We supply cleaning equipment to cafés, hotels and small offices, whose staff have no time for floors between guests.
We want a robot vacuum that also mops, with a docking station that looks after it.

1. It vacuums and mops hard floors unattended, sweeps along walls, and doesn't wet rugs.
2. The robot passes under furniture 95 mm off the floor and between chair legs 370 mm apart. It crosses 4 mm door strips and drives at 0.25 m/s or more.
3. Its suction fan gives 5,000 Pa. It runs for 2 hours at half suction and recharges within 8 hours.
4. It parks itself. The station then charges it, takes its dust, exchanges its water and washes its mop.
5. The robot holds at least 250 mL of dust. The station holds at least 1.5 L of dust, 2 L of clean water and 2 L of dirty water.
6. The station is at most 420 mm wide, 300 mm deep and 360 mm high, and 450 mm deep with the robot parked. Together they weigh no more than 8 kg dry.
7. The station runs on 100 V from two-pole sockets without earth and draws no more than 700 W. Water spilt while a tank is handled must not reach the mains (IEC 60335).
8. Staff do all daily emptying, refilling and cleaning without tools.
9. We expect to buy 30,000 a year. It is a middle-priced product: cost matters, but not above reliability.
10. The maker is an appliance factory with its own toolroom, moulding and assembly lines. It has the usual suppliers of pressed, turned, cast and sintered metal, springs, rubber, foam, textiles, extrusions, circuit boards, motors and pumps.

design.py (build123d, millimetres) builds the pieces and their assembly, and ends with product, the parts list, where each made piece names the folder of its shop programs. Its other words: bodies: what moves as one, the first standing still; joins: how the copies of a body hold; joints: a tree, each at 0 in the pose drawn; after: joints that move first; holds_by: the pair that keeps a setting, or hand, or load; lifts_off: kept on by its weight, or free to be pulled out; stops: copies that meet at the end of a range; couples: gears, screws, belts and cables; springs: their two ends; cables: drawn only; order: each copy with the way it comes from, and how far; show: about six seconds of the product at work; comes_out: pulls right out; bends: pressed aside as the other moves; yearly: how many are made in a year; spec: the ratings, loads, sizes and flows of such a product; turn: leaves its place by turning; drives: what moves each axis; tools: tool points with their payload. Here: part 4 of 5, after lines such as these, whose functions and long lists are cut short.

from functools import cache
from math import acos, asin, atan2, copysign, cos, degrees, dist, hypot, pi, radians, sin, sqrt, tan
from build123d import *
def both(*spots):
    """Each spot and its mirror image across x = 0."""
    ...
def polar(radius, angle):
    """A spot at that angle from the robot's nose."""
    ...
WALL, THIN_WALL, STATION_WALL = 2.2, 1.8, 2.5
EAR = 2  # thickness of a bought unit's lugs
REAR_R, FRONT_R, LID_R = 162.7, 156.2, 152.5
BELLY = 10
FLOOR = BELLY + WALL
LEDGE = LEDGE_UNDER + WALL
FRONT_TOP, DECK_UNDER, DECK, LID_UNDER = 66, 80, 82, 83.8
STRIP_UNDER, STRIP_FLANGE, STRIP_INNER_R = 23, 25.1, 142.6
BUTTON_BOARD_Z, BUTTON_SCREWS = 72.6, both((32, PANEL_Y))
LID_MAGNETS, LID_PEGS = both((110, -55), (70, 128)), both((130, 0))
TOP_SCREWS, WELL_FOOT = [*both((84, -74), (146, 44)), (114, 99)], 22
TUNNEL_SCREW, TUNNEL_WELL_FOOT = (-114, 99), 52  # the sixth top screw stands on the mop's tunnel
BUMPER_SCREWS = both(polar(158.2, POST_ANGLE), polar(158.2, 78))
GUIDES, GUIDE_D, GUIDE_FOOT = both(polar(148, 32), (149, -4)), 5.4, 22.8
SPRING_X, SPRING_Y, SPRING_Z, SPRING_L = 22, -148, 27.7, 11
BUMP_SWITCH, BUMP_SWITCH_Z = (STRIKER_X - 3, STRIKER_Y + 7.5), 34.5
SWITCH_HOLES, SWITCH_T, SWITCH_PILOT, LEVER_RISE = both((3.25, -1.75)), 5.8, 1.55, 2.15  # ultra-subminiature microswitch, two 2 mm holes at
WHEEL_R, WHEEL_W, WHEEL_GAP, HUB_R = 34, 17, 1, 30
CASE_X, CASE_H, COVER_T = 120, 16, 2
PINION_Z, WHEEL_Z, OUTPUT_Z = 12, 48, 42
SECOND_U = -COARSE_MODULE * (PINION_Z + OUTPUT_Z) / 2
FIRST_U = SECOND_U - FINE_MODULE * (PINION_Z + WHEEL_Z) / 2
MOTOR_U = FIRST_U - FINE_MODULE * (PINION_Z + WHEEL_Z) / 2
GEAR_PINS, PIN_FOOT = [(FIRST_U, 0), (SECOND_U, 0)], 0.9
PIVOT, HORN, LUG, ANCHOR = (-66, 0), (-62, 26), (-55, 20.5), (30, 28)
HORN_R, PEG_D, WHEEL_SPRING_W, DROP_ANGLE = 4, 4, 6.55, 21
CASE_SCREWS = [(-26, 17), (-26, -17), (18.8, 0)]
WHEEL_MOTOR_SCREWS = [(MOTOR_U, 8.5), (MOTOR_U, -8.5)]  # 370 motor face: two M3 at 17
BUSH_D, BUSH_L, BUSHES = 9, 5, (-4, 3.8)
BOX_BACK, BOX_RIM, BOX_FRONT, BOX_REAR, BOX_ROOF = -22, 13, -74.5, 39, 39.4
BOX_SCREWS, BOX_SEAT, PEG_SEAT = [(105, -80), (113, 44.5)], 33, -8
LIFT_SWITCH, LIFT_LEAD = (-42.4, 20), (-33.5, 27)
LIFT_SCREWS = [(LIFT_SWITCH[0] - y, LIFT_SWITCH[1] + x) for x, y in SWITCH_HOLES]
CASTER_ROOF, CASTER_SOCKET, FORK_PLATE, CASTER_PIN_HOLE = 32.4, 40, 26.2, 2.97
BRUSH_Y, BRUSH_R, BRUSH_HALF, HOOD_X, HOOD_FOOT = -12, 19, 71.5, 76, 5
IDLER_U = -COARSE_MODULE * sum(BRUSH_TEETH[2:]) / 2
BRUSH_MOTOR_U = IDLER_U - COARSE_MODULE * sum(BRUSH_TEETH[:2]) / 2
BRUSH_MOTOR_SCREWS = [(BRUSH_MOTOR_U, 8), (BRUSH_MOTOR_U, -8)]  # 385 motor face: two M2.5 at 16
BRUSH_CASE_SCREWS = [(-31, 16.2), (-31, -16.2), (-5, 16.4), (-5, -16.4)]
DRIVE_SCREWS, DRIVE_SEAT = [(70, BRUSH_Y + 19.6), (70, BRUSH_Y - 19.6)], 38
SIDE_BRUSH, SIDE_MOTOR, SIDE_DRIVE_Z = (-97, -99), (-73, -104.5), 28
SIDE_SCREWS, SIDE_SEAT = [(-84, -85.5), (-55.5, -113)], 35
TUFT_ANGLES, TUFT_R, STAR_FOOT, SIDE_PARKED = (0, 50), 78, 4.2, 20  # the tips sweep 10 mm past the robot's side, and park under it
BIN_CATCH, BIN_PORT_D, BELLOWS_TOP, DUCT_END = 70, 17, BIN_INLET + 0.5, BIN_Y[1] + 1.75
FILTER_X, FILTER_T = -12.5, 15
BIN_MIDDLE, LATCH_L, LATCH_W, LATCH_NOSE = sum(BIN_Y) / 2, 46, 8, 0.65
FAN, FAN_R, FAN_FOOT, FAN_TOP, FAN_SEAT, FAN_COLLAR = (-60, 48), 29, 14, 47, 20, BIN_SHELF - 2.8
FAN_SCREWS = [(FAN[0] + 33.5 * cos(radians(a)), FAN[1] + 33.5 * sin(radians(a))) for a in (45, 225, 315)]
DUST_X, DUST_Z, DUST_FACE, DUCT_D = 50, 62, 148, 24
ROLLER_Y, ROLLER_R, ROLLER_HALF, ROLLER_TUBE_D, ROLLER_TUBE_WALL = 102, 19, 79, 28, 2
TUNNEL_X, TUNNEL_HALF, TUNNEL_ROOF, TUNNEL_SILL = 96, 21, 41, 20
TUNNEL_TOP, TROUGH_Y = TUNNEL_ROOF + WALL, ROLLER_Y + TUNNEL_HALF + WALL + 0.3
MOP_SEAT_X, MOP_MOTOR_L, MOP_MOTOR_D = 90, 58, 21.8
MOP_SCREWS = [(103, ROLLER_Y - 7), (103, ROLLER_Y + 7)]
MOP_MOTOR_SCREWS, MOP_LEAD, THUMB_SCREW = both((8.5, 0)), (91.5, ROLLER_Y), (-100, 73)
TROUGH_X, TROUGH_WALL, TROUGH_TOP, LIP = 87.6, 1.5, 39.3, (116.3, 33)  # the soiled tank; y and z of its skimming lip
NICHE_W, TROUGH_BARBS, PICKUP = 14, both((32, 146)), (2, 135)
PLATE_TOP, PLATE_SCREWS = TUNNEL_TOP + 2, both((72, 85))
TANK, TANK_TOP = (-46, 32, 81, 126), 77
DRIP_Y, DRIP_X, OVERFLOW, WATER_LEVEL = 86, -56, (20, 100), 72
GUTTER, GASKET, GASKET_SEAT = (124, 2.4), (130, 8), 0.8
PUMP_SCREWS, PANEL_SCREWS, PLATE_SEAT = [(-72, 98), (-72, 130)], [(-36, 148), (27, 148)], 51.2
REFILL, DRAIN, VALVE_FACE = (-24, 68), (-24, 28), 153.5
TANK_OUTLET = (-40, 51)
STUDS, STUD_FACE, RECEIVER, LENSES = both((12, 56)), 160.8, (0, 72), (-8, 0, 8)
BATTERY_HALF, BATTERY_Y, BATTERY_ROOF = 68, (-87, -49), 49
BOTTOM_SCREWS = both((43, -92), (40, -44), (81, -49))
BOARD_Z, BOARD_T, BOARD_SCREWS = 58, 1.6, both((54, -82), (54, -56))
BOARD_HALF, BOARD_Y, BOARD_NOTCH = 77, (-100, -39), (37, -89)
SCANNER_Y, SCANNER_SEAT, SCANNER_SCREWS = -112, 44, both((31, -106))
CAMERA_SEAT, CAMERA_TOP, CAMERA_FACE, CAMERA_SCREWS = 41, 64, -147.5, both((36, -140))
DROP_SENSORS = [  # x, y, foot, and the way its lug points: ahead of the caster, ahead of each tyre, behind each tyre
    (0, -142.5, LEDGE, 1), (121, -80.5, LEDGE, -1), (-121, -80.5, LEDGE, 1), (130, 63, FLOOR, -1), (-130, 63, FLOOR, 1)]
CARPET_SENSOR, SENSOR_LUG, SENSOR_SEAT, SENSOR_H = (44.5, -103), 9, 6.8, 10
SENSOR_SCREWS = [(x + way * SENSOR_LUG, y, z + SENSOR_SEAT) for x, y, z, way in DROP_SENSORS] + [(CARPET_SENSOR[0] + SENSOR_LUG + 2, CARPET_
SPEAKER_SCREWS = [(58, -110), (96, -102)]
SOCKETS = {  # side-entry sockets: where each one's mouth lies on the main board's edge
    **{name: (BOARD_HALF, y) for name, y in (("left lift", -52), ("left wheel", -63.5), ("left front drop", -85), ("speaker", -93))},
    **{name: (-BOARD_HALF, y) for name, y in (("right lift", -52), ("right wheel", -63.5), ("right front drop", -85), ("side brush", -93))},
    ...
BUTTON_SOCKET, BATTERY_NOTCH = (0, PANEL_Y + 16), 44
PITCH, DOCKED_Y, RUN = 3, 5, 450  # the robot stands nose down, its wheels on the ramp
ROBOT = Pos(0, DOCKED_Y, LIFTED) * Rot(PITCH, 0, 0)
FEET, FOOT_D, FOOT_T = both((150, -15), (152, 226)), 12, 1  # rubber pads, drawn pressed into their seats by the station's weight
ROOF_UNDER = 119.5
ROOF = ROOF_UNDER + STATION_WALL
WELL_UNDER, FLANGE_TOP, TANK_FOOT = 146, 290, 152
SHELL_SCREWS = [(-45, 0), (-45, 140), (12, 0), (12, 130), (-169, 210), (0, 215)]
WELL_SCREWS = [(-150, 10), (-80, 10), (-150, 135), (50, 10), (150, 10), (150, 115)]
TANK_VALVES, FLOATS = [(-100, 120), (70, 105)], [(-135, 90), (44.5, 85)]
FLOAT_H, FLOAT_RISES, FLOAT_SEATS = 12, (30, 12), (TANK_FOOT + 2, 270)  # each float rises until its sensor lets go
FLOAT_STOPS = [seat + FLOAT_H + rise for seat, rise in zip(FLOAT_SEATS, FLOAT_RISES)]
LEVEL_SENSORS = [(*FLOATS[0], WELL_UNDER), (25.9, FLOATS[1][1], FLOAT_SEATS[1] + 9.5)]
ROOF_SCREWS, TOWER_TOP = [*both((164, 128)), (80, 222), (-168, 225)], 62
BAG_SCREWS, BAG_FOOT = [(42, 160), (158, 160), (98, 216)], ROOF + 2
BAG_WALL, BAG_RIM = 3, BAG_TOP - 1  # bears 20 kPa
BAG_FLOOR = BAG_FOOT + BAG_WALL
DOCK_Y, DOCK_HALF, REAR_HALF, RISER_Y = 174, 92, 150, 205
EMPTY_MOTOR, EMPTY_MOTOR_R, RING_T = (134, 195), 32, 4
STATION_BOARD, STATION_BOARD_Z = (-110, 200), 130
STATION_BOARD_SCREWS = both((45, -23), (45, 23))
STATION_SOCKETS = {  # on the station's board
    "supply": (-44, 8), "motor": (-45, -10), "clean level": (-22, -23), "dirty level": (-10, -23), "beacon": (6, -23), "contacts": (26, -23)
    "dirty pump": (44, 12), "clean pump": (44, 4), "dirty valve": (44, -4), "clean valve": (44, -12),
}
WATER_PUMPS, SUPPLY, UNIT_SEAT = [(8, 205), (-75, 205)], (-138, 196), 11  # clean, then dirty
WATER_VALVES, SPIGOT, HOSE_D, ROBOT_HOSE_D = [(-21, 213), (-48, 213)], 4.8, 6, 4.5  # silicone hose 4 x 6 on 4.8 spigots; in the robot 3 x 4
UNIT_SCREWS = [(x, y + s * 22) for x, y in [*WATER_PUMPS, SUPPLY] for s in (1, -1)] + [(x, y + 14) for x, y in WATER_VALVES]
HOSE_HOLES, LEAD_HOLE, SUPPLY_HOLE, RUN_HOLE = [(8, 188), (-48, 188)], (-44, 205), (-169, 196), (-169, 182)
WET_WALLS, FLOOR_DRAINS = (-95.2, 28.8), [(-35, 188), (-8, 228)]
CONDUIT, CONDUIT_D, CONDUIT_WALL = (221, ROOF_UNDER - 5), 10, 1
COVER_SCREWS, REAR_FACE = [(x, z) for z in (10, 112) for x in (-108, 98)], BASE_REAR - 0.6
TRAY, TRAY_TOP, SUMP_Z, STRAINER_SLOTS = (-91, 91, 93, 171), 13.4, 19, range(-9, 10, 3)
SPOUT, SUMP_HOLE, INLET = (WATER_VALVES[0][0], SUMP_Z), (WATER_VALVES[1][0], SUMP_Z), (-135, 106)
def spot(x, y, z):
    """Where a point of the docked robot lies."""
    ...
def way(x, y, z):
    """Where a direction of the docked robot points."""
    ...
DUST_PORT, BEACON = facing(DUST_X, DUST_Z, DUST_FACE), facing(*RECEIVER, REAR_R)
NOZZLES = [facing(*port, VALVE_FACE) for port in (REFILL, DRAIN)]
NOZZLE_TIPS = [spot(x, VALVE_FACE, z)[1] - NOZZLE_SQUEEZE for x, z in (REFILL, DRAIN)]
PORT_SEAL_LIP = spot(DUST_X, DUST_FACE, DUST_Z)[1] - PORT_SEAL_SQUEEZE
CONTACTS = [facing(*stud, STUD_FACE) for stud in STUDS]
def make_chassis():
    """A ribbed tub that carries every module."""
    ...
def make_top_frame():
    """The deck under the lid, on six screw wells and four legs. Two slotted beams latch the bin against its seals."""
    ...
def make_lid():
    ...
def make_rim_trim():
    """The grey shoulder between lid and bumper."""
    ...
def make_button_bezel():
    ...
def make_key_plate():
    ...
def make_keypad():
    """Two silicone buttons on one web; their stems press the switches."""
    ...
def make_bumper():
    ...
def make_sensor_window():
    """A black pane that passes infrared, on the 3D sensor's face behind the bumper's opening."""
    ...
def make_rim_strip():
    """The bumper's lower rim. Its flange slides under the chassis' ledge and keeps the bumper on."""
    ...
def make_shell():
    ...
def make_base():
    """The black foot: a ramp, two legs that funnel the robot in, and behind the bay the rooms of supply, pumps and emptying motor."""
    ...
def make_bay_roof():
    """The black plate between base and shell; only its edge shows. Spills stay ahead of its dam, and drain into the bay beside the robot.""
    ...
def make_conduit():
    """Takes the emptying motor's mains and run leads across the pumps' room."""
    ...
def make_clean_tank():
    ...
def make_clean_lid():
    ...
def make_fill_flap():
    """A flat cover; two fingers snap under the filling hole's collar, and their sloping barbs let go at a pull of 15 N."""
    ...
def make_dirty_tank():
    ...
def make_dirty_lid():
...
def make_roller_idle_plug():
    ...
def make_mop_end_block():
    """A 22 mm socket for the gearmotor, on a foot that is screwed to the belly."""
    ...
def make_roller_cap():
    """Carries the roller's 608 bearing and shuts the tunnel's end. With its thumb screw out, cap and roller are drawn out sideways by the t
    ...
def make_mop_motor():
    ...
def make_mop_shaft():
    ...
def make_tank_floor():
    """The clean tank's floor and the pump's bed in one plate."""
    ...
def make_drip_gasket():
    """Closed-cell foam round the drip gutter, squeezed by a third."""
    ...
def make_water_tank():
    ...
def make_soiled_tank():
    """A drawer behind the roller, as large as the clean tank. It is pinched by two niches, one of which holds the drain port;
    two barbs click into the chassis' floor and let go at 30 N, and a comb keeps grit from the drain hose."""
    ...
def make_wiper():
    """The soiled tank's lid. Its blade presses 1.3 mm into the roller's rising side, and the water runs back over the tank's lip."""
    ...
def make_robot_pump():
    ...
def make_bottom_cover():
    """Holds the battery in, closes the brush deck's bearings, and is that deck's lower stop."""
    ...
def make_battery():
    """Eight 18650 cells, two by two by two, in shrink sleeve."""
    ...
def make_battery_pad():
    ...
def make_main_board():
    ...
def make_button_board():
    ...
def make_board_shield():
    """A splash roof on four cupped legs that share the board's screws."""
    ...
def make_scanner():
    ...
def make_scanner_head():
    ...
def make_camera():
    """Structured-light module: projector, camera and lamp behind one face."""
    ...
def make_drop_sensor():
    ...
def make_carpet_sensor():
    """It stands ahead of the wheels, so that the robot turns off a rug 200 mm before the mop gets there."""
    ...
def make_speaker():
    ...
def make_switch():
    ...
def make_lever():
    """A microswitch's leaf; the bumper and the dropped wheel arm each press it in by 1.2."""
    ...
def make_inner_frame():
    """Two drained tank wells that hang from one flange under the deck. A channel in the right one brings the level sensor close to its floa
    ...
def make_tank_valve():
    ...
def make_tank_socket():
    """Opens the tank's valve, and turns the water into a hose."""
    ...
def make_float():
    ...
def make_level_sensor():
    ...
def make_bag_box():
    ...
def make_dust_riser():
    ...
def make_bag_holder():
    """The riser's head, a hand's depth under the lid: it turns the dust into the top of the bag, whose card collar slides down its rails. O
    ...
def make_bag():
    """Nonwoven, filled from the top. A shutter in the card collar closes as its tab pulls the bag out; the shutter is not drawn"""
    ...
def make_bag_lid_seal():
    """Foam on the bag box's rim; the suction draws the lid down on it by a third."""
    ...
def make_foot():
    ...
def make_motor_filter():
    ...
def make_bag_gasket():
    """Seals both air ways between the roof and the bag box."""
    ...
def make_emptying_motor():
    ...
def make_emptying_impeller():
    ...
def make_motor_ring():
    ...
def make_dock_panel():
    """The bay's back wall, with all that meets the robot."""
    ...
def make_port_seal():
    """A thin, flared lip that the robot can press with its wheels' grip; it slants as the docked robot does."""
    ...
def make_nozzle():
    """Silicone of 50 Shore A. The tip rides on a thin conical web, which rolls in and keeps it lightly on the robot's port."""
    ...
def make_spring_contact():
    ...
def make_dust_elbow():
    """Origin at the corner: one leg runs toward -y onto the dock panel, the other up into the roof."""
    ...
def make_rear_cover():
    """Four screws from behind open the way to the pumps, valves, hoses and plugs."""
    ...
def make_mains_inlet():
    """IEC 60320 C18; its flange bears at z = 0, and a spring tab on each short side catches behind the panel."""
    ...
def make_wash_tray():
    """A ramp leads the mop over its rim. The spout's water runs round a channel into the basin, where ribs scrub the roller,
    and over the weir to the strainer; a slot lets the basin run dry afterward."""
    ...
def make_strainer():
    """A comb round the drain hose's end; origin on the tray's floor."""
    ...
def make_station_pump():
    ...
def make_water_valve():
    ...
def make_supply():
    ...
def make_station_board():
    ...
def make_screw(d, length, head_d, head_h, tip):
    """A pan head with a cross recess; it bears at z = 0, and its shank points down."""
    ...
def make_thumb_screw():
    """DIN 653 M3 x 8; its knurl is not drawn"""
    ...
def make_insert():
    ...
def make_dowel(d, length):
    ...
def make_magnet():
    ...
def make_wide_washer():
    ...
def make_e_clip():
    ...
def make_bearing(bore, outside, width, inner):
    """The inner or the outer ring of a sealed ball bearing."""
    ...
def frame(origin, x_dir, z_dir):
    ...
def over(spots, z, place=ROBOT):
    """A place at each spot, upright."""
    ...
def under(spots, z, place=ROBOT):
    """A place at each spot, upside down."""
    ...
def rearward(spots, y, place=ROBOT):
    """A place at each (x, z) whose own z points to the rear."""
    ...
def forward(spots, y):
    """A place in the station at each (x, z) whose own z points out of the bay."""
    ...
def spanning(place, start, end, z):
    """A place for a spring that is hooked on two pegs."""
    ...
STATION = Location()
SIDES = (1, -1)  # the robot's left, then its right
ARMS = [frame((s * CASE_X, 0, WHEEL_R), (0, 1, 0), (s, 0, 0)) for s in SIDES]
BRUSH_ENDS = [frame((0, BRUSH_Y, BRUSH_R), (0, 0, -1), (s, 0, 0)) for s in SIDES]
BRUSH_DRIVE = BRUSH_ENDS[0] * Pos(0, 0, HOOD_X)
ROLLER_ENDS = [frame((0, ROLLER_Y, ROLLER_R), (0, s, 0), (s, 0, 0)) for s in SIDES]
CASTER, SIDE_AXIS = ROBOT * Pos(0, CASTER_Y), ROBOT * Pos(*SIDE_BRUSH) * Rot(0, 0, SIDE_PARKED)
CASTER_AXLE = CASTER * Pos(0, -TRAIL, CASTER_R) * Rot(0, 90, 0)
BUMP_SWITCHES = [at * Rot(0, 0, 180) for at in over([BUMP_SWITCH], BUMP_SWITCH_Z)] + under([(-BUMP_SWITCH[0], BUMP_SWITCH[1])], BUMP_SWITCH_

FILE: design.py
LIFT_SWITCHES = [ARMS[0] * Pos(*LIFT_SWITCH, BOX_BACK + 2) * Rot(0, 0, 90), ARMS[1] * Pos(LIFT_SWITCH[0], -LIFT_SWITCH[1], BOX_BACK + 2 + SWITCH_T) * Rot(0, 0, 90) * Rot(0, 180, 0)]

if __name__ == "__main__":
    screw = make_screw(2.9, 9.5, 5.5, 2.4, 2.3)
    small_screw, switch_screw = make_screw(2.2, 6.5, 4.2, 1.8, 1.8), make_screw(2, 12, 3.8, 1.6, 1.6)
    magnet, washer, short_pin = make_magnet(), make_wide_washer(), make_dowel(3, 10)
    copies = lambda piece, places: [place * piece for place in places]
    on_arms = lambda spots, z=0: [at for arm in ARMS for at in over(spots, z, arm)]
    assembly = Compound(children=[
        # Station
        STATION * make_base(),  # Base-1
        STATION * make_bay_roof(),  # Bay roof-1
        STATION * make_shell(),  # Shell-1
        STATION * make_inner_frame(),  # Inner frame-1
        STATION * make_dock_panel(),  # Dock panel-1
        STATION * make_rear_cover(),  # Rear cover-1
        STATION * make_clean_tank(),  # Clean tank-1
        STATION * make_clean_lid(),  # Clean tank lid-1
        STATION * make_fill_flap(),  # Fill cap-1
        STATION * make_dirty_tank(),  # Dirty tank-1
        STATION * make_dirty_lid(),  # Dirty tank lid-1
        STATION * make_keeper(),  # Tank grip-1
        STATION * make_bag_box(),  # Bag box-1
        STATION * make_bag_lid(),  # Bag lid-1
        Pos(0, 0, BAG_RIM) * make_bag_lid_seal(),  # Bag lid seal-1
        *copies(make_foot(), over(FEET, 0, STATION)),  # Foot
        STATION * make_bag(),  # Dust bag-1
        Pos(DUST_PORT[0], RISER_Y) * make_dust_riser(),  # Dust riser-1
        Pos(DUST_PORT[0], RISER_Y) * make_bag_holder(),  # Bag holder-1
        Pos(0, *CONDUIT) * Rot(0, 90, 0) * make_conduit(),  # Conduit-1
        Pos(0, 0, ROOF - 0.5) * make_bag_gasket(),  # Bag box gasket-1
        Pos(*EMPTY_MOTOR, BAG_FLOOR) * make_motor_filter(),  # Motor filter-1
        Pos(*EMPTY_MOTOR) * make_emptying_motor(),  # Emptying motor-1
        Pos(*EMPTY_MOTOR) * make_emptying_impeller(),  # Emptying impeller-1
        *copies(make_motor_ring(), over([EMPTY_MOTOR], STATION_WALL, STATION) + under([EMPTY_MOTOR], ROOF_UNDER, STATION)),  # Motor ring
        Pos(DUST_PORT[0], RISER_Y, DUST_PORT[1]) * make_dust_elbow(),  # Dust elbow-1
        *copies(make_port_seal(), rearward([DUST_PORT], PORT_SEAL_LIP, STATION)),  # Port seal
        *copies(make_nozzle(), [rearward([at], tip, STATION)[0] for at, tip in zip(NOZZLES, NOZZLE_TIPS)]),  # Nozzle
        *copies(make_spring_contact(), rearward(CONTACTS, spot(0, STUD_FACE + 1.5, STUDS[0][1])[1] + 0.04, STATION)),  # Spring contact
        *copies(make_infrared_eye(), forward([BEACON], DOCK_Y - 0.1)),  # Beacon
        STATION * make_wash_tray(),  # Wash tray-1
        Pos(SUMP_HOLE[0], TRAY[3] - 8, STATION_WALL + THIN_WALL) * make_strainer(),  # Strainer-1
        *copies(make_station_pump(), [Pos(*at) * Rot(0, 0, turn) for at, turn in zip(WATER_PUMPS, (0, 180))]),  # Station pump
        *copies(make_water_valve(), over(WATER_VALVES, 0, STATION)),  # Water valve
        Pos(*SUPPLY) * make_supply(),  # Power supply-1
        *copies(make_mains_inlet(), forward([INLET], REAR_FACE)),  # Mains inlet
        Pos(*STATION_BOARD, STATION_BOARD_Z) * make_station_board(),  # Station board-1
        *copies(make_tank_valve(), over(TANK_VALVES, TANK_FOOT, STATION)),  # Tank valve
        *copies(make_tank_socket(), [Pos(*at, WELL_UNDER) * Rot(0, 0, turn) for at, turn in zip(TANK_VALVES, (-90, 90))]),  # Tank socket
        *copies(make_float(), [Pos(*at, z) for at, z in zip(FLOATS, FLOAT_SEATS)]),  # Float
        *copies(washer, [Pos(*at, z) for at, z in zip(FLOATS, FLOAT_STOPS)]),  # Float washer
        *copies(screw, [Pos(*at, z + 0.8) for at, z in zip(FLOATS, FLOAT_STOPS)]),  # Float screw
        *copies(make_level_sensor(), [Pos(*at) for at in LEVEL_SENSORS]),  # Level sensor
        *copies(small_screw, [Pos(x, y + SENSOR_LUG, z - 7) * Rot(180, 0, 0) for x, y, z in LEVEL_SENSORS]),  # Level sensor screw
        *copies(screw, under(SHELL_SCREWS, FLANGE_TOP - STATION_WALL, STATION)),  # Shell screw
        *copies(screw, over(WELL_SCREWS, WELL_UNDER + STATION_WALL, STATION)),  # Well screw
        *copies(screw, under(ROOF_SCREWS, TOWER_TOP - WALL, STATION)),  # Roof screw
        *copies(screw, rearward(COVER_SCREWS, REAR_FACE, STATION)),  # Rear cover screw
        *copies(screw, over(BAG_SCREWS, BAG_FLOOR, STATION)),  # Bag box screw
        *copies(screw, over(UNIT_SCREWS, UNIT_SEAT + EAR, STATION)),  # Unit screw
        *copies(screw, over(STATION_BOARD_SCREWS, STATION_BOARD_Z + BOARD_T, Pos(*STATION_BOARD))),  # Station board screw
        # Robot: chassis and covers
        ROBOT * make_chassis(),  # Chassis-1
        ROBOT * make_top_frame(),  # Top frame-1
        ROBOT * make_lid(),  # Lid-1
        ROBOT * make_rim_trim(),  # Rim trim-1
        ROBOT * make_button_bezel(),  # Button bezel-1
        ROBOT * make_key_plate(),  # Key plate-1
        ROBOT * make_keypad(),  # Keypad-1
        ROBOT * make_bottom_cover(),  # Bottom cover-1
        ROBOT * make_port_panel(),  # Port panel-1
        *copies(magnet, over(LID_MAGNETS, DECK)),  # Lid magnet
        *copies(magnet, under(LID_MAGNETS, DECK)),  # Frame magnet
        *copies(screw, over(TOP_SCREWS, WELL_FOOT + WALL) + over([TUNNEL_SCREW], TUNNEL_WELL_FOOT + WALL)),  # Top screw
        *copies(screw, under(BOTTOM_SCREWS, BELLY - 2)),  # Bottom screw
        *copies(small_screw, over(PANEL_SCREWS, PLATE_SEAT + 2)),  # Port panel screw
        *copies(make_charging_stud(), rearward(STUDS, STUD_FACE)),  # Charging stud
        *copies(make_port_valve(), rearward([REFILL, DRAIN], VALVE_FACE)),  # Port valve
        *copies(make_infrared_eye(), rearward([RECEIVER], REAR_R - 0.3)),  # Dock receiver
        # Bumper
        ROBOT * make_bumper(),  # Bumper-1
        ROBOT * make_rim_strip(),  # Rim strip-1
        *copies(small_screw, under(BUMPER_SCREWS, STRIP_UNDER)),  # Bumper screw
        *copies(washer, under(GUIDES, GUIDE_FOOT)),  # Guide washer
        *copies(screw, under(GUIDES, GUIDE_FOOT - 0.8)),  # Guide screw
        *copies(make_bumper_spring(), rearward(both((SPRING_X, SPRING_Z)), SPRING_Y)),  # Bumper spring
        *copies(make_switch(), BUMP_SWITCHES),  # Bumper switch
        *copies(make_lever(), BUMP_SWITCHES),  # Bumper switch lever
        *copies(switch_screw, over(both(*[(BUMP_SWITCH[0] - x, BUMP_SWITCH[1] - y) for x, y in SWITCH_HOLES]), BUMP_SWITCH_Z + SWITCH_T)),  # Bumper switch screw
        # Wheel modules
        ARMS[0] * make_left_wheel_box(),  # Left wheel box-1
        ARMS[1] * make_right_wheel_box(),  # Right wheel box-1
        ARMS[0] * make_left_gear_case(),  # Left gear case-1
        ARMS[1] * make_right_gear_case(),  # Right gear case-1
        *copies(make_gear_cover(), ARMS),  # Gear cover
        *copies(make_wheel_motor(), on_arms([(MOTOR_U, 0)])),  # Wheel motor
        *copies(make_wheel_rotor(), on_arms([(MOTOR_U, 0)])),  # Wheel rotor
        *copies(make_motor_pinion(), on_arms([(MOTOR_U, 0)])),  # Motor pinion
        *copies(make_first_gear(), on_arms([(FIRST_U, 0)])),  # First gear
        *copies(make_second_gear(), on_arms([(SECOND_U, 0)])),  # Second gear
        *copies(make_output_gear(), ARMS),  # Output gear
        *copies(make_axle(), ARMS),  # Axle
        *copies(make_wheel_hub(), ARMS),  # Wheel hub
        *copies(make_tyre(), ARMS),  # Tyre
        *copies(make_bush(), [arm * Pos(0, 0, z) for arm in ARMS for z in BUSHES]),  # Bush
        *copies(make_dowel(2, 16), on_arms(GEAR_PINS, PIN_FOOT)),  # Gear pin
        *copies(make_pivot_pin(), on_arms([PIVOT])),  # Pivot pin
        *copies(make_pivot_pin(), [arm * Pos(u, s * v) for arm, s in zip(ARMS, SIDES) for u, v in (HORN, ANCHOR)]),  # Spring post
        *copies(make_wheel_spring(), [spanning(arm, (HORN[0], s * HORN[1]), (ANCHOR[0], s * ANCHOR[1]), WHEEL_SPRING_W) for arm, s in zip(ARMS, SIDES)]),  # Wheel spring
        *copies(make_screw(3, 5, 5.6, 2.4, 0.4), on_arms(WHEEL_MOTOR_SCREWS, THIN_WALL)),  # Wheel motor screw
        *copies(small_screw, on_arms(CASE_SCREWS, CASE_H + COVER_T)),  # Gear cover screw
        *copies(screw, over([(s * x, y) for s in SIDES for x, y in BOX_SCREWS], BOX_SEAT + WALL)),  # Wheel box screw
        *copies(make_switch(), LIFT_SWITCHES),  # Lift switch
        *copies(make_lever(), LIFT_SWITCHES),  # Lift switch lever
        *copies(switch_screw, [arm * Pos(u, s * v, BOX_BACK + 2 + SWITCH_T) for arm, s in zip(ARMS, SIDES) for u, v in LIFT_SCREWS]),  # Lift switch screw
        # Caster
        CASTER * make_caster_fork(),  # Caster fork-1
        CASTER * make_caster_stem(),  # Caster stem-1
        CASTER_AXLE * make_caster_wheel(),  # Caster wheel-1
        CASTER_AXLE * make_caster_pin(),  # Caster pin-1
        CASTER * Pos(0, 0, CASTER_SOCKET + 0.12) * make_e_clip(),  # Caster clip-1
        # Brush deck
        ROBOT * make_brush_housing(),  # Brush housing-1
        ROBOT * make_brush_guard(),  # Brush guard-1
        ROBOT * make_bellows(),  # Bellows-1
        BRUSH_DRIVE * make_brush_gear_case(),  # Brush gear case-1
        BRUSH_DRIVE * make_brush_gear_cover(),  # Brush gear cover-1
        BRUSH_DRIVE * Pos(BRUSH_MOTOR_U, 0) * make_brush_motor(),  # Brush motor-1
        BRUSH_DRIVE * Pos(BRUSH_MOTOR_U, 0) * make_brush_rotor(),  # Brush rotor-1
        BRUSH_DRIVE * Pos(BRUSH_MOTOR_U, 0) * make_brush_pinion(),  # Brush pinion-1
        BRUSH_DRIVE * Pos(IDLER_U, 0) * make_brush_idler(),  # Brush idler-1
        BRUSH_DRIVE * Pos(IDLER_U, 0, PIN_FOOT) * make_dowel(3, 16),  # Idler pin-1
        BRUSH_DRIVE * make_brush_gear(),  # Brush gear-1
        *copies(short_pin, [BRUSH_DRIVE * Pos(0, 0, 6.9), BRUSH_ENDS[1] * Pos(0, 0, HOOD_X - 8)]),  # Brush pin
        BRUSH_DRIVE * Pos(0, 0, 1) * make_bearing(10, 19, 5, True),  # Drive bearing inner-1
        BRUSH_DRIVE * Pos(0, 0, 1) * make_bearing(10, 19, 5, False),  # Drive bearing outer-1
        BRUSH_ENDS[1] * Pos(0, 0, HOOD_X - 2) * make_bearing(3, 10, 4, True),  # End bearing inner-1
        BRUSH_ENDS[1] * Pos(0, 0, HOOD_X - 2) * make_bearing(3, 10, 4, False),  # End bearing outer-1
        BRUSH_ENDS[0] * make_brush_tube(),  # Brush tube-1
        BRUSH_ENDS[0] * make_brush_sleeve(),  # Brush sleeve-1
        BRUSH_ENDS[0] * make_brush_drive_plug(),  # Brush drive plug-1
        BRUSH_ENDS[1] * make_brush_idle_plug(),  # Brush idle plug-1
        BRUSH_ENDS[1] * make_brush_end_cap(),  # Brush end cap-1
        *copies(make_screw(2.5, 5, 5, 2.1, 0.3), over(BRUSH_MOTOR_SCREWS, 2, BRUSH_DRIVE)),  # Brush motor screw
        *copies(small_screw, over(BRUSH_CASE_SCREWS, CASE_H + COVER_T, BRUSH_DRIVE)),  # Brush cover screw
        *copies(screw, over(DRIVE_SCREWS, DRIVE_SEAT + WALL)),  # Brush drive screw
        # Side brush
        ROBOT * Pos(*SIDE_BRUSH) * make_side_drive(),  # Side brush gearmotor-1
        SIDE_AXIS * make_side_shaft(),  # Side brush shaft-1
        SIDE_AXIS * make_side_brush_hub(),  # Side brush hub-1
        *copies(make_tuft(), [SIDE_AXIS * Rot(0, 0, angle) for angle in TUFT_ANGLES]),  # Bristle tuft
        *copies(small_screw, under([SIDE_BRUSH], SIDE_DRIVE_Z - 10)),  # Side brush screw
        *copies(screw, over(SIDE_SCREWS, SIDE_SEAT + EAR)),  # Side drive screw
        # Bin, fan and air way
        ROBOT * make_bin(),  # Dust bin-1
        ROBOT * make_inlet_flap(),  # Inlet flap-1
        ROBOT * make_bin_lid(),  # Bin lid-1
        ROBOT * Pos(FILTER_X, BIN_MIDDLE) * make_filter(),  # Filter-1
        ROBOT * Pos(*FAN) * make_fan(),  # Fan-1
        ROBOT * Pos(*FAN) * make_impeller(),  # Impeller-1
        ROBOT * Pos(*FAN, FAN_COLLAR) * make_fan_seal(),  # Fan seal-1
        ROBOT * Pos(*FAN, FLOOR) * make_fan_pad(),  # Fan pad-1
        ROBOT * make_exhaust_duct(),  # Exhaust duct-1
        rearward([(DUST_X, DUST_Z)], DUCT_END - 1.2)[0] * Rot(0, 0, 180) * make_emptying_flap(),  # Emptying flap-1
        *copies(screw, over(FAN_SCREWS, FAN_SEAT + EAR)),  # Fan screw
        # Mop and water
        ROLLER_ENDS[0] * make_roller_tube(),  # Roller tube-1
        ROLLER_ENDS[0] * make_roller_sleeve(),  # Roller sleeve-1
        ROLLER_ENDS[0] * make_roller_drive_plug(),  # Roller drive plug-1
        ROLLER_ENDS[0] * make_roller_bush(),  # Roller bush-1
        ROLLER_ENDS[1] * make_roller_idle_plug(),  # Roller idle plug-1
        ROLLER_ENDS[0] * make_mop_motor(),  # Mop gearmotor-1
        ROLLER_ENDS[0] * make_mop_shaft(),  # Mop shaft-1
        ROLLER_ENDS[0] * make_mop_end_block(),  # Mop end block-1
        ROLLER_ENDS[1] * make_roller_cap(),  # Roller cap-1
        *copies(make_insert(), under([THUMB_SCREW], BELLY)),  # Insert
        *copies(make_thumb_screw(), under([THUMB_SCREW], BELLY - WALL)),  # Thumb screw
        ROLLER_ENDS[1] * Pos(0, 0, MOP_SEAT_X - 7) * make_bearing(8, 22, 7, True),  # Roller bearing inner-1
        ROLLER_ENDS[1] * Pos(0, 0, MOP_SEAT_X - 7) * make_bearing(8, 22, 7, False),  # Roller bearing outer-1
        *copies(make_screw(2, 5, 4, 1.6, 0.3), over(MOP_MOTOR_SCREWS, MOP_SEAT_X + 2, ROLLER_ENDS[0])),  # Mop motor screw
        *copies(screw, under(MOP_SCREWS, BELLY - WALL)),  # Mop block screw
        ROBOT * make_tank_floor(),  # Tank floor-1
        ROBOT * Pos(0, DRIP_Y, TUNNEL_TOP - GASKET_SEAT) * make_drip_gasket(),  # Drip gasket-1
        ROBOT * make_water_tank(),  # Water tank-1
        ROBOT * make_soiled_tank(),  # Soiled tank-1
        ROBOT * make_wiper(),  # Wiper-1
        ROBOT * make_robot_pump(),  # Robot pump-1
        *copies(screw, over(PLATE_SCREWS, PLATE_TOP + 1)),  # Tank floor screw
        *copies(small_screw, over(PUMP_SCREWS, PLATE_SEAT + EAR)),  # Pump screw
        # Battery, boards and sensors
        frame((0, sum(BATTERY_Y) / 2, BELLY + 18.4), (0, 1, 0), (1, 0, 0)) * make_battery(),  # Battery-1
        ROBOT * Pos(-15, sum(BATTERY_Y) / 2, BELLY + 36.8) * make_battery_pad(),  # Battery pad-1
        ROBOT * Pos(0, 0, BOARD_Z) * make_main_board(),  # Main board-1
        ROBOT * Pos(0, 0, BUTTON_BOARD_Z) * make_button_board(),  # Button board-1
        ROBOT * make_board_shield(),  # Board shield-1
        ROBOT * Pos(0, SCANNER_Y) * make_scanner(),  # Scanner-1
        ROBOT * Pos(0, SCANNER_Y) * make_scanner_head(),  # Scanner head-1
        ROBOT * make_camera(),  # 3D sensor-1
        ROBOT * make_sensor_window(),  # Sensor window-1
        ROBOT * make_speaker(),  # Speaker-1
        *copies(make_drop_sensor(), [ROBOT * Pos(x, y, z) * Rot(0, 0, 90 - 90 * lug) for x, y, z, lug in DROP_SENSORS]),  # Drop sensor
        ROBOT * Pos(*CARPET_SENSOR, FLOOR) * make_carpet_sensor(),  # Carpet sensor-1
        *copies(screw, over(BOARD_SCREWS, BOARD_Z + BOARD_T + 1.2)),  # Board screw
        *copies(small_screw, under(BUTTON_SCREWS, BUTTON_BOARD_Z)),  # Button board screw
        *copies(screw, over(SCANNER_SCREWS, SCANNER_SEAT + EAR)),  # Scanner screw
        *copies(screw, over(CAMERA_SCREWS, CAMERA_SEAT + EAR)),  # 3D sensor screw
        *copies(screw, over(SPEAKER_SCREWS, SIDE_SEAT + EAR)),  # Speaker screw
        *copies(small_screw, [ROBOT * Pos(x, y, seat + EAR) for x, y, seat in SENSOR_SCREWS]),  # Sensor screw
    ])


# ================================================================ Product
WHITE, BLACK, GREY, LIGHT_GREY, SMOKE = "#eceeef plastic", "#141416 plastic", "#5c5f63 plastic", "#c9c7c1 plastic", "#232528 plastic"


def made(material, finish, *names, **words):
    return {name: {"folder": name.lower().replace(" ", "_"), "material": material, "finish": finish, **words} for name in names}


def standard(size, *names):
    return {name: {"bought": size} for name in names}


def unit(name, grams, finish="black plastic", material="ABS", **words):
    return {"bought": name, "grams": grams, "finish": finish, "material": material, **words}


def tapped(spots, d, pitch, z0, z1):
    return [{"male": False, "d": d, "pitch": pitch, "from": [x, y, z0], "to": [x, y, z1]} for x, y in spots]


def n(name, *numbers):
    """Copies of a piece by number; one number alone counts from 1 up to it."""
    first, last = numbers if len(numbers) == 2 else (1, numbers[0])
    return [f"{name}-{k}" for k in range(first, last + 1)]


def one(*names):
    return [f"{name}-1" for name in names]


WHEEL_MOTOR = "brushed DC motor 370, 14.4 V 8 W, 4800 rpm, with magnetic encoder"
BRUSH_MOTOR = "brushed DC motor 385, 14.4 V 15 W, 8500 rpm, with PTC stall protector"
SIDE_GEARMOTOR = "geared DC motor 14.4 V 2 W, 40:1, offset output, with PTC stall protector"
MOP_GEARMOTOR = "sealed geared DC motor 22 mm, 14.4 V 9 W, 45:1, with PTC stall protector"
BLOWER = "brushless suction fan motor 14.4 V 40 W, 34000 rpm, 5000 Pa, with driver and inlet guard"
VACUUM_MOTOR = "double-insulated brushless vacuum motor 100 V 650 W, 60000 rpm, with inverter and thermal cut-out"
LIDAR = "laser scanner with its spin motor, 5 V 1.5 W"
MICROSWITCH = "subminiature microswitch with leaf lever, 30 V 0.1 A"

PIECES = {
    **made("ABS", WHITE, "Shell", "Top frame", "Lid", "Bumper", "Port panel", "Bottom cover"),
    **made("PC-ABS", WHITE, "Chassis"),
    **made("ABS V0", BLACK, "Base", "Bay roof", "Inner frame", "Dock panel", "Rear cover", "Bag box", "Dust elbow", "Conduit"),
    **made("ABS", SMOKE, "Clean tank", "Clean tank lid", "Fill cap", "Dirty tank", "Dirty tank lid", "Bag lid", "Wash tray", "Strainer", "Exhaust duct", "Bag holder"),
    **made("ABS", GREY, "Tank grip", "Rim trim", "Left wheel box", "Right wheel box", "Brush housing", "Brush guard", "Brush tube", "Roller tube", "Dust riser", "Tank floor", "Water tank", "Soiled tank", "Wiper"),
    **made("PA6", GREY, "Wheel hub", "Side brush hub", "Brush drive plug", "Brush idle plug", "Roller bush"),
    **made("ABS", LIGHT_GREY, "Rim strip", "Roller drive plug", "Roller idle plug", "Mop end block", "Roller cap"),
    **made("acetal (POM)", LIGHT_GREY, "Brush end cap"),
    **made("ABS", "clear", "Dust bin", "Bin lid"),
    **made("PC", BLACK, "Button bezel"),
    **made("PC", WHITE, "Key plate"),
    **made("PC", "#0c0c0e plastic", "Sensor window"),

    **made("PP", "clear", "Board shield"),
    **made("PA6-GF30", BLACK, "Left gear case", "Right gear case", "Gear cover", "Brush gear case", "Brush gear cover", "Caster fork"),
    **made("acetal (POM)", WHITE, "Motor pinion", "Second gear", "Brush pinion", "Brush gear", "Caster wheel"),
    **made("PA6", "#e6dfc8 plastic", "First gear", "Output gear", "Brush idler"),
    **made("TPE", "dark grey rubber", "Tyre"),
    **made("silicone", WHITE, "Keypad"),
    **made("silicone", "#9a9da0 plastic", "Bellows", "Emptying flap", "Port seal", "Nozzle"),
    **made("rubber EPDM", "black rubber", "Motor ring", "Foot", "Inlet flap"),
    **made("rubber NR", "#d8641e rubber", "Brush sleeve"),
    **made("foam", "black foam", "Fan seal", "Fan pad", "Battery pad", "Bag box gasket", "Bag lid seal", "Motor filter", "Drip gasket"),
    **made("felt", "#9fb7c9 felt", "Roller sleeve"),
    # The headed pieces are knurled where they are pressed in, and drawn smooth
    **made("cold-heading steel C10C", "zinc steel", "Axle", "Pivot pin", "Caster stem", "Caster pin"),
    **made("cold-heading steel C10C", "zinc steel", "Spring post", folder="pivot_pin"),
    **made("brass C260", "nickel", "Charging stud"),
    **made("sintered bronze", "bronze", "Bush"),
    **made("stainless steel 304", "stainless steel", "Wheel spring", "Bumper spring"),
    **made("FR4", "green", "Main board", "Button board", "Station board"),
    **standard("TAPPING 2.9x9.5", "Shell screw", "Well screw", "Roof screw", "Rear cover screw", "Bag box screw", "Unit screw", "Top screw", "Bottom screw", "Wheel box screw", "Brush drive screw", "Side drive screw", "Fan screw", "Mop block screw", "Board screw", "Scanner screw", "3D sensor screw", "Speaker screw", "Tank floor screw", "Station board screw", "Guide screw"),
    **standard("TAPPING 2.2x6.5", "Level sensor screw", "Port panel screw", "Bumper screw", "Gear cover screw", "Brush cover screw", "Side brush screw", "Pump screw", "Button board screw", "Sensor screw"),
    **standard("TAPPING 2x12", "Bumper switch screw", "Lift switch screw"),
    # The motors' screws are precoated with thread lock.
    **standard("ISO7045 M3x5", "Wheel motor screw"),
    **standard("ISO7045 M2.5x5", "Brush motor screw"),
    **standard("ISO7045 M2x5", "Mop motor screw"),
    **standard("ISO2338 2x16", "Gear pin"),
    **standard("ISO2338 3x10", "Brush pin"),
    **standard("ISO2338 3x16", "Idler pin"),
    **standard("DIN6799 3.2", "Caster clip"),
    **standard("INSERT M3x4", "Insert"),
    **standard("MAGNET 6x2", "Lid magnet", "Frame magnet"),
    **standard("BEARING 6800", "Drive bearing inner", "Drive bearing outer"),
    **standard("BEARING 623", "End bearing inner", "End bearing outer"),
    **standard("BEARING 608", "Roller bearing inner", "Roller bearing outer"),  # the stainless, sealed kind (S608-2RS)
    "Guide washer": unit("wide washer DIN 9021 M3, stainless", 0.35, "stainless steel", "stainless steel 304"),
    "Float washer": unit("wide washer DIN 9021 M3, stainless", 0.35, "stainless steel", "stainless steel 304"),
    "Float screw": {"bought": "TAPPING 2.9x9.5", "material": "stainless steel 304", "finish": "stainless steel"},  # A2: it stands in water, beside the float's magnet
    "Thumb screw": unit("knurled thumb screw DIN 653 M3x8, stainless", 2.6, "stainless steel", "stainless steel 304", threads=[{"male": True, "d": 3, "pitch": 0.5, "from": [0, 0, 0], "to": [0, 0, -8]}]),
    "Wheel motor": unit(WHEEL_MOTOR, 52, "zinc steel", "steel", threads=tapped([(0, y) for _, y in WHEEL_MOTOR_SCREWS], 3, 0.5, 0, -4)),
    "Wheel rotor": unit(WHEEL_MOTOR, 3, "steel", "steel"),
    "Brush motor": unit(BRUSH_MOTOR, 75, "zinc steel", "steel", threads=tapped([(0, y) for _, y in BRUSH_MOTOR_SCREWS], 2.5, 0.45, 0, -4)),
    "Brush rotor": unit(BRUSH_MOTOR, 2, "steel", "steel"),
    "Side brush gearmotor": unit(SIDE_GEARMOTOR, 55, "grey plastic"),
    "Side brush shaft": unit(SIDE_GEARMOTOR, 3, "white plastic", "acetal (POM)"),
    "Mop gearmotor": unit(MOP_GEARMOTOR, 88, "stainless steel", "stainless steel 304", threads=tapped(MOP_MOTOR_SCREWS, 2, 0.4, MOP_SEAT_X, MOP_SEAT_X - 4.5)),
    "Mop shaft": unit(MOP_GEARMOTOR, 2, "stainless steel", "stainless steel 304"),
    "Fan": unit(BLOWER, 115),
    "Impeller": unit(BLOWER, 25, "grey plastic"),
    "Scanner": unit(LIDAR, 55),
    "Scanner head": unit(LIDAR, 35),
    "Bumper switch": unit(MICROSWITCH, 0.6),
    "Bumper switch lever": unit(MICROSWITCH, 0.1, "stainless steel", "stainless spring steel 301", flexible=True),
    "Lift switch": unit(MICROSWITCH, 0.6),
    "Lift switch lever": unit(MICROSWITCH, 0.1, "stainless steel", "stainless spring steel 301", flexible=True),
    "Battery": unit("lithium-ion battery pack 4S2P 18650, 14.4 V 5.2 Ah, with protection and thermistor", 400, "blue plastic"),
    "3D sensor": unit("structured-light 3D sensor module 5 V 1 W", 22),
    "Drop sensor": unit("infrared drop sensor module 3.3 V", 3),
    "Carpet sensor": unit("ultrasonic carpet sensor module 3.3 V", 4),
    "Dock receiver": unit("infrared docking module 38 kHz 3.3 V, two shaded receivers and an emitter", 2),
    "Beacon": unit("infrared beacon module 940 nm 3.3 V, shaded left and right beams and a receiver", 2),
    "Speaker": unit("speaker 28 mm, 8 ohm 1 W", 9),
    "Robot pump": unit("peristaltic pump 12 V 2 W", 38, "white plastic"),
    "Port valve": unit("self-closing water port with 2 mm barb", 0.8, "grey plastic"),
    "Filter": unit("pleated E11 filter cartridge with mesh pre-filter", 14, "white paper", "paper"),
    "Bristle tuft": unit("nylon bristle tuft, 0.2 mm filaments", 0.3, "black plastic", "PA6", flexible=True),
    "Emptying motor": unit(VACUUM_MOTOR, 490, "aluminium", "aluminium A380"),
    "Emptying impeller": unit(VACUUM_MOTOR, 30, "aluminium", "aluminium A380"),
    "Station pump": unit("peristaltic water pump 19 V 6 W, shut when still", 105, "white plastic"),
    "Water valve": unit("three-way solenoid water valve 19 V 2 W", 30, "white plastic"),
    "Power supply": unit("enclosed class II power supply 38 W, 100-240 V to 19 V 2 A, with a T10A fuse ahead of itself and of its mains outlet", 150),
    "Mains inlet": unit("mains inlet IEC 60320 C18, snap-in, 125 V 15 A", 9),
    "Spring contact": unit("spring-loaded charging contact 24 V 3 A, gold plated", 3, "gold", "brass C360"),
    "Tank valve": unit("spring-closed tank valve with O-ring", 3, "grey plastic"),
    "Tank socket": unit("tank valve socket with elbow barb", 3, "grey plastic"),
    "Float": unit("ring float with magnet, 18 mm", 1.8, "white plastic", "PP"),  # 0.1 A m2: 1.5 mT at the dirty tank's sensor
    "Level sensor": unit("Hall sensor module 3.3 V, 1 mT", 2),
    "Dust bag": unit("nonwoven dust bag 1.8 L with self-closing card collar", 22, "white fabric", "fabric"),
}

UP, DOWN, BACK, AHEAD, LEFT, RIGHT = way(0, 0, 1), way(0, 0, -1), way(0, 1, 0), way(0, -1, 0), [1, 0, 0], [-1, 0, 0]
ABOVE, BELOW, BEHIND, IN_FRONT = [0, 0, 1], [0, 0, -1], [0, 1, 0], [0, -1, 0]


def put(copies, side=None, travel=30):
    copies = [copies] if isinstance(copies, str) else copies
    return {"put": copies, "from": side, "travel": travel} if side else {"put": copies}


def group(name, *steps):
    return {"group": name, "steps": list(steps)}


def hinge(name, on, at, axis, **words):
    return {"name": name, "type": "hinge", "on": on, "moves": name, "at": at, "axis": axis, **words}


def on_arm(k, u, v, w):
    """A point of wheel module k (1 left, 2 right)."""
    return spot(SIDES[k - 1] * (CASE_X + w), u, WHEEL_R + v)


def wheel_module(k):
    """Bodies, joins, joints, stops, couples, spring and order of wheel module k."""
    side, (out, inward) = ("left", "right")[k - 1], ((LEFT, RIGHT), (RIGHT, LEFT))[k - 1]
    box, case = f"{side.title()} wheel box-1", f"{side.title()} gear case-1"
    arm, wheel, second, first, rotor = (f"{side} {what}" for what in ("arm", "wheel", "second gear", "first gear", "wheel rotor"))
    its = lambda name, count=1: n(name, count * (k - 1) + 1, count * k)
    cover, motor, shaft, pinion, gear_1, gear_2, output, axle, hub, tyre, pin, spring, switch, lever = (f"{name}-{k}" for name in (
        "Gear cover", "Wheel motor", "Wheel rotor", "Motor pinion", "First gear", "Second gear", "Output gear", "Axle", "Wheel hub", "Tyre", "Pivot pin", "Wheel spring", "Lift switch", "Lift switch lever"))
    bushes, gear_pins, (horn_post, anchor_post) = its("Bush", 2), its("Gear pin", 2), its("Spring post", 2)
    return {
        "bodies": {
            "robot": [box, pin, anchor_post, spring, switch, lever, *its("Lift switch screw", 2), *its("Wheel box screw", 2)],
            arm: [case, cover, motor, horn_post, *bushes, *gear_pins, *its("Wheel motor screw", 2), *its("Gear cover screw", 3)],
            wheel: [axle, output, hub, tyre], second: [gear_2], first: [gear_1], rotor: [shaft, pinion],
        },
        "joins": [*[[part, case, "press"] for part in (*bushes, *gear_pins, horn_post)], *[[part, cover, "press"] for part in gear_pins], [pin, box, "press"], [anchor_post, box, "press"], [pinion, shaft, "press"], [output, axle, "press"], [hub, axle, "press"], [tyre, hub, "overmould"]],
        "joints": [
            hinge(arm, "robot", on_arm(k, *PIVOT, 5), RIGHT, range=[0, DROP_ANGLE], after={"travel.slide": RUN}, lifted=True),
            *[hinge(name, arm, on_arm(k, u, 0, w), LEFT) for name, u, w in ((wheel, 0, 2), (second, SECOND_U, 10), (first, FIRST_U, 5), (rotor, MOTOR_U, -10))],
        ],
        "stops": [{"joint": arm, "at": at, "between": [case, box]} for at in (0, DROP_ANGLE)],
        "couples": [
            {"follows": second, "drive": wheel, "ratio": -OUTPUT_Z / PINION_Z, "between": [gear_2, output]},
            {"follows": first, "drive": second, "ratio": -WHEEL_Z / PINION_Z, "between": [gear_1, gear_2]},
            {"follows": rotor, "drive": first, "ratio": -WHEEL_Z / PINION_Z, "between": [pinion, gear_1]},
        ],
        "bends": [[lever, case]],
        "springs": [{"copy": spring, "from": [arm, on_arm(k, HORN[0] + PEG_D / 2, HORN[1], WHEEL_SPRING_W)], "to": ["robot", on_arm(k, ANCHOR[0] - PEG_D / 2, ANCHOR[1], WHEEL_SPRING_W)]}],
        "drives": [{"joint": wheel, "by": [motor, shaft], "rated": 0.3, "peak": 1.0, "speed": 510}],
        "order": [
            group(f"{side} road wheel", put(hub), put(tyre, out)),
            group(f"{side} output", put(output), put(axle, out, 35)),
            group(f"{side} gearbox", put(case), put(bushes[0], inward), put(bushes[1], out), put(gear_pins, out), put([motor, shaft], inward), put(its("Wheel motor screw", 2), out),
                  put(pinion, out), put(gear_1, out), put(gear_2, out), put(f"@{side} output", out, 40), put(f"@{side} road wheel", inward, 40), put(cover, out), put(its("Gear cover screw", 3), out)),
            group(f"{side} wheel module", put(box), put([switch, lever], out, 45), put(its("Lift switch screw", 2), out, 45), put(f"@{side} gearbox", out, 60), put(pin, out, 45), put(spring, out), put([horn_post, anchor_post], out)),
        ],
    }


MODULES = [wheel_module(1), wheel_module(2)]


def from_modules(key):
    return [item for module in MODULES for item in module[key]]


XP, XM, YP, YM, ZP, ZM = (1, 0, 0), (-1, 0, 0), (0, 1, 0), (0, -1, 0), (0, 0, 1), (0, 0, -1)
RED, RETURN, HOSE = "#b3261e plastic", "black plastic", "white silicone hose"
PLUG_Z, OVER_BOX = BOARD_Z + BOARD_T + 2.5, 76.6


def in_robot(*points, ends_on="robot", side=1):
    """A way in the robot through points (x, y, z, direction); side = -1 mirrors it to the right."""
    through = [["robot", spot(side * x, y, z), way(side * dx, dy, dz)] for x, y, z, (dx, dy, dz) in points]
    through[-1][0] = ends_on
    return through


def in_station(*points):
    return [["station", [x, y, z], list(along)] for x, y, z, along in points]


def single(d, through, finish=HOSE):
    """One hose or wire."""
    return [{"d": d, "finish": finish, "through": through}]


def pair(d, through, first_pin=None):
    """A red lead and its black return, the red one toward the socket's first pin. Signal cores and plugs are not drawn"""
    aside, offsets = Vector(first_pin) if first_pin else Vector(through[0][2]).cross(Vector(ZP)), []
    for _, _, along in through:
        along = Vector(along).normalized()
        across = aside - along * aside.dot(along)
        aside = (across if across.length > 0.2 else along.cross(Vector(0, 0, 1))).normalized()
        offsets.append(aside * d / 2)
    return [{"d": d, "finish": finish, "through": [[body, list(Vector(at) + offset * s), along] for (body, at, along), offset in zip(through, offsets)]} for s, finish in zip(SIDES, (RED, RETURN))]


def socket(name):
    x, y = SOCKETS[name]
    return x, y, PLUG_Z, (x / BOARD_HALF, 0, 0) if abs(x) == BOARD_HALF else YM if y == BOARD_Y[0] else YP


def station_socket(name):
    x, y = STATION_SOCKETS[name]
    return STATION_BOARD[0] + x, STATION_BOARD[1] + y, STATION_BOARD_Z + BOARD_T + 6, ZP


def left_harness(name, lane):
    """From a socket up over the left wheel box."""
    x, y, *_ = socket(name)
    return socket(name), (x + 2, y + 5.5, 69, (0.4, 0, 1)), (x + 13, y + 5.5 - lane * 1.6, OVER_BOX, XP), (118 - lane * 7, -8, OVER_BOX, YP), (118 - lane * 7, 44, OVER_BOX, YP)


def right_harness(name, x, z):
    """From a socket into the gap between bin and right wheel box."""
    return socket(name), (x, 14, z, YP), (x, 42, z, YP)


def under_board(name, lane):
    """From a rear socket round the board's edge, and forward between board and battery."""
    x, y, *_ = socket(name)
    return socket(name), (x, y + 5, 58, ZM), (x, y, 54, YM), (lane, -56, 54, YM), (lane, -88, 54, YM)


def through_conduit(above):
    """Through the conduit at that height above its axis, and round the dust elbow."""
    y, z = CONDUIT[0], CONDUIT[1] + above
    return (WET_WALLS[0] - 7, y, z, XP), (WET_WALLS[1] + 7, y, z, XP), (54, y + 1, z - 3, (1, -0.2, -0.3))


def downstairs(name, k):
    """From a socket of the station's board down through the roof, in place k of the bundle."""
    x, y, z, _ = start = station_socket(name)
    hx, hy = (a + b for a, b in zip(LEAD_HOLE, polar(4, 45 * k)))
    return start, ((x + hx) / 2, (y + hy) / 2, z + dist((x, y), (hx, hy)) / 2, (hx - x, hy - y, 0)), (hx, hy, z, ZM), (hx, hy, ROOF_UNDER - 2, ZM)


# Robot rails: pack 14.4 V, 8 A through its protection, a fuse and the main switch; 5 V 2 A from a step-down converter; 3.3 V 0.5 A from 5 V.
#   Main switch: a MOSFET that the power button or the dock turns on and the controller holds; off, the pack gives 0.1 mA.
#   Charger: a chip of its own, from the dock's 19 V to the pack, 1 A and then 16.8 V. It needs no controller, so a flat pack is charged too.
#   Each wheel motor: its own H-bridge, limited to 2.2 A by its shunt, with the encoder's two timer inputs on one six-pin plug. Lift and bumper switches: an input each, two cores.
#   Main brush, side brush, mop roller, pump: a MOSFET and flyback diode each, two cores; a stall trips the brushes' and the roller's own PTC.
#   Fan: pack, return, PWM and tacho to its own driver.
#   Scanner, 3D sensor: switched 5 V and a serial port each. Drop and carpet sensors: 3.3 V and an input each. Dock receiver: 3.3 V, two inputs and its emitter. Speaker: a MOSFET.
#   Buttons: two inputs and the status light; the power button halts every drive. Battery: plus, thermistor, minus. Charging studs: one core each.
#   Two-core plugs, a series to each pin-out: charging studs JST EH, motors and pump JST PH, speaker JST ZE, lift and bumper switches Molex PicoBlade.
# Station rails: mains 100 V, 10 A to the supply and on to the emptying motor's inverter; 19 V 2 A from the supply; 3.3 V 0.1 A from 19 V.
#   Pumps, valves: a MOSFET each, two cores. Beacon: two beams and a receiver, by which robot and station talk. Level sensors: 3.3 V and an input each. Contacts: switched 19 V.
#   Emptying motor: a run signal through an optocoupler, 6 mm clear of all other copper, on a lead that runs with the mains.
#   Two-core plugs, a housing to each pin-out: supply JST EH, contacts JST EH with an empty third way, pumps and valves JST PH, run signal JST ZH.
HARNESS = [
    *[leads for s, arm in zip(SIDES, ("left arm", "right arm")) for leads in (
        pair(1.2, in_robot(socket("left wheel"), (83, -62, 55, (0, 0.3, -1)), (81.5, -55, 46, (0, 1, -0.5)), (CASE_X - 31, MOTOR_U, WHEEL_R + 9.5, XP), ends_on=arm, side=s)),
        pair(0.9, in_robot(socket("left lift"), (87, -41, 61.5, (0.7, 1, 0)), (CASE_X + BOX_BACK + 0.5, LIFT_LEAD[0], WHEEL_R + LIFT_LEAD[1], XP), (103, LIFT_SWITCH[0] + 3.25, WHEEL_R + LIFT_SWITCH[1], (0, -1, -1)), side=s)),
        pair(0.9, in_robot(socket("left bumper"), (62, -117, 60, (0.1, -1, -0.5)), (BUMP_SWITCH[0], BUMP_SWITCH[1] - 1.5, BUMP_SWITCH_Z + SWITCH_T, ZM), side=s)),
        pair(0.9, in_robot(socket("left front drop"), (104, -85, 60, (1, 0, -0.3)), (*DROP_SENSORS[1][:2], LEDGE + SENSOR_H, ZM), side=s)),
    )],
    pair(0.9, in_robot(socket("speaker"), (86, -98, 52, ZM), (86, -100, SIDE_SEAT + 4, ZM))),
    pair(1, in_robot(socket("side brush"), (-86, -102, PLUG_Z, YM), (-80, -110, PLUG_Z, XP), (SIDE_MOTOR[0], -110, SIDE_DRIVE_Z + 26, ZM))),
    pair(1.2, in_robot(socket("scanner"), (36, -117, 57, (-1, -0.3, -0.2)), (25, -119, 55, XM))),
    pair(1.2, in_robot(socket("camera"), (-44, -130, 56, YM), (-31, -142, 55, XP))),
    pair(1, in_robot(socket("buttons"), (0, -32.5, 69, ZP), (0, -39, 75.8, YM), (*BUTTON_SOCKET, 75.8, YM))),
    pair(1.8, in_robot(socket("battery"), (32, -33, 56, ZM), (32, -39, 50, YM), (32, -53, 44.9, (0, -1, -0.7)))),
    pair(1.2, in_robot(socket("main brush"), (27, -25, 58, (1, 1, -0.3)), (HOOD_X - 38, BRUSH_Y - 9, BRUSH_R - BRUSH_MOTOR_U, XP), ends_on="brush deck")),
    pair(0.9, in_robot(*under_board("nose drop", -42), (-42, -112, 41, (0, -1, -0.3)), (-22, -129, 38.5, (1, -0.6, 0)), (-6, DROP_SENSORS[0][1], LEDGE + 8.5, XP))),
    pair(0.9, in_robot(*under_board("carpet", 61), (50, -101, 42, (-0.4, -0.2, -1)), (*CARPET_SENSOR, FLOOR + SENSOR_H + 2, ZM))),
    pair(0.9, in_robot(*left_harness("left rear drop", 0), (*DROP_SENSORS[3][:2], 50, ZM), (*DROP_SENSORS[3][:2], FLOOR + SENSOR_H, ZM))),
    pair(1, in_robot(*left_harness("mop", 1), (93, ROLLER_Y, TUNNEL_TOP + 6, ZM), (93.2, ROLLER_Y, TUNNEL_ROOF - 2, ZM), (94.5, ROLLER_Y, ROLLER_R + 4.5, ZM), (MOP_SEAT_X, ROLLER_Y, ROLLER_R, XM))),
    pair(1.5, in_robot(socket("fan"), (-76, 4, 48, (0, 1, -0.4)), (-72, 21.6, 42, (0.4, 0.9, 0)))),
    pair(0.9, in_robot(*right_harness("right rear drop", -95, 58), (-98, 52, 42, ZM), (-110, 53, 19, XM), (DROP_SENSORS[4][0], DROP_SENSORS[4][1] - 4, FLOOR + 5, (-0.5, 1, 0)))),
    pair(1, in_robot(*right_harness("pump", -94, 63), (-94, 97, 65, YP), (-77, 114, 66, XP))),
    pair(0.9, in_robot(socket("receiver"), (-24, -28, 68, XM), *right_harness("receiver", -95, 68)[1:], (-94, 110, 72, YP), (-68, 139, 74, XP), (-14, 139, 74, XP), (RECEIVER[0], REAR_R - 10.3, RECEIVER[1], YP))),
    *[single(1.4, in_robot(*right_harness("charge", -92 + s, 73), (-91 + s, 110, 75, YP), (-66, 135 - s, 76, XP), (x - 10, 135 - s, 76, XP), (x, 138, 65, ZM), (x, STUD_FACE - 10, z, YP)), colour)
      for (x, z), s, colour in zip(STUDS, SIDES, (RED, RETURN))],
    # Water: port to tank, tank to pump, pump to the drip gutter, and inside the soiled tank from its port to its floor
    single(ROBOT_HOSE_D, in_robot((REFILL[0], TANK[3] + 5, REFILL[1], YP), (REFILL[0], VALVE_FACE - 12, REFILL[1], YP))),
    single(ROBOT_HOSE_D, in_robot((TANK_OUTLET[0], TANK[3] + 5, TANK_OUTLET[1], YP), (-52, 142.5, 53.5, (-1, 0, 0.2)), (-64, 130, 56, YM))),
    single(ROBOT_HOSE_D, in_robot((DRIP_X, 98, 62, YM), (DRIP_X, DRIP_Y, PLATE_TOP + 5, ZM))),
    single(ROBOT_HOSE_D, in_robot((DRAIN[0], VALVE_FACE - 12, DRAIN[1], YM), (-12, 131, DRAIN[1], XP), (*PICKUP, FLOOR + TROUGH_WALL + 1, ZM))),
    # Station: mains, supply and signals
    *[single(2.2, in_station((x, REAR_FACE - 17, INLET[1] - 2, YM), (x, 204, 112, YM), (x, 194, 100, ZM)), colour) for x, colour in zip((INLET[0] + 7, INLET[0] - 7), (RED, RETURN))],
    pair(2.2, in_station((-118, 205, 100, ZP), *through_conduit(-1.2), (70, 207, 102, (1, -1, -0.2)), (EMPTY_MOTOR[0] - EMPTY_MOTOR_R, EMPTY_MOTOR[1], 98, XP)), YP),
    pair(1.1, in_station(station_socket("motor"), (-162, 186, 146, (-1, -0.6, 0)), (*RUN_HOLE, 137, ZM), (*RUN_HOLE, ROOF_UNDER, ZM), (-156, 184, 108, XP), (-122, 188, 110, (1, 0.3, 0)), (-110, 210, 116, YP),
                         *through_conduit(2), (70, 207, 108, (1, -1, -0.3)), (EMPTY_MOTOR[0] - EMPTY_MOTOR_R, EMPTY_MOTOR[1], 104, XP)), YP),
    pair(1.5, in_station(station_socket("supply"), (-161, 202, 146, (-1, -0.8, 0)), (*SUPPLY_HOLE, 137, ZM), (*SUPPLY_HOLE, ROOF_UNDER, ZM), (-160, SUPPLY_HOLE[1], 100, ZM)), YP),
    pair(0.9, in_station(station_socket("clean level"), (-133, 169, 145, YM), (-135, 152, 135, YM), (-135, 99, 131, YM), (*FLOATS[0], WELL_UNDER - 7, ZP)), XM),
    pair(0.9, in_station(station_socket("dirty level"), (-112, 171, 152, (1, -0.3, 0.5)), (-50, 166, 175, (1, -0.2, 0.4)), (-5, 105, 220, (0.4, -0.6, 0.8)), (*LEVEL_SENSORS[1][:2], LEVEL_SENSORS[1][2] - 7, ZP)), XM),
    pair(1, in_station(*downstairs("dirty pump", 5), (-62, 206, 98, (-1, 0, -1)), (*WATER_PUMPS[1], 73, ZM)), YM),
    pair(1, in_station(*downstairs("clean pump", 4), (-18, 207, 102, (1, 0, -0.3)), (*WATER_PUMPS[0], 73, ZM)), YM),
    pair(0.9, in_station(*downstairs("dirty valve", 6), (-55, 197, 60, ZM), (-53, WATER_VALVES[1][1] - 8, 40, YP)), YM),
    pair(0.9, in_station(*downstairs("clean valve", 7), (-14, 198, 64, ZM), (-16, WATER_VALVES[0][1] - 8, 40, YP)), YM),
    pair(0.9, in_station(*downstairs("beacon", 0), (-16, 197, 98, (1, 0, -0.6)), (BEACON[0], DOCK_Y + 9.9, BEACON[1], YM)), XM),
    *[single(1.4, in_station(*downstairs("contacts", k), (x - 10, 194, 94, (1, 0, -1)), (x, 191.5, 79, ZM), (x, 184, z, YM)), colour) for (x, z), k, colour in zip(CONTACTS, (2, 1), (RED, RETURN))],
    # Water: each tank to its pump, pump to valve, valve to the robot's nozzle and to the wash tray
    single(HOSE_D, in_station((TANK_VALVES[0][0] + 15, TANK_VALVES[0][1], WELL_UNDER - 12, XP), (-40, 125, 140, (1, 0.4, 0.2)), (8, 170, 146, YP), (*HOSE_HOLES[0], 128, ZM), (*HOSE_HOLES[0], 118, ZM), (19, 194, 80, ZM), (19, 194, 50, ZM))),
    single(HOSE_D, in_station((TANK_VALVES[1][0] - 15, TANK_VALVES[1][1], WELL_UNDER - 12, XM), (-10, 120, 134, (-1, 0.7, 0)), (-48, 172, 144, YP), (*HOSE_HOLES[1], 128, ZM), (*HOSE_HOLES[1], 118, ZM), (-86, 194, 76, ZM), (-86, 194, 50, ZM))),
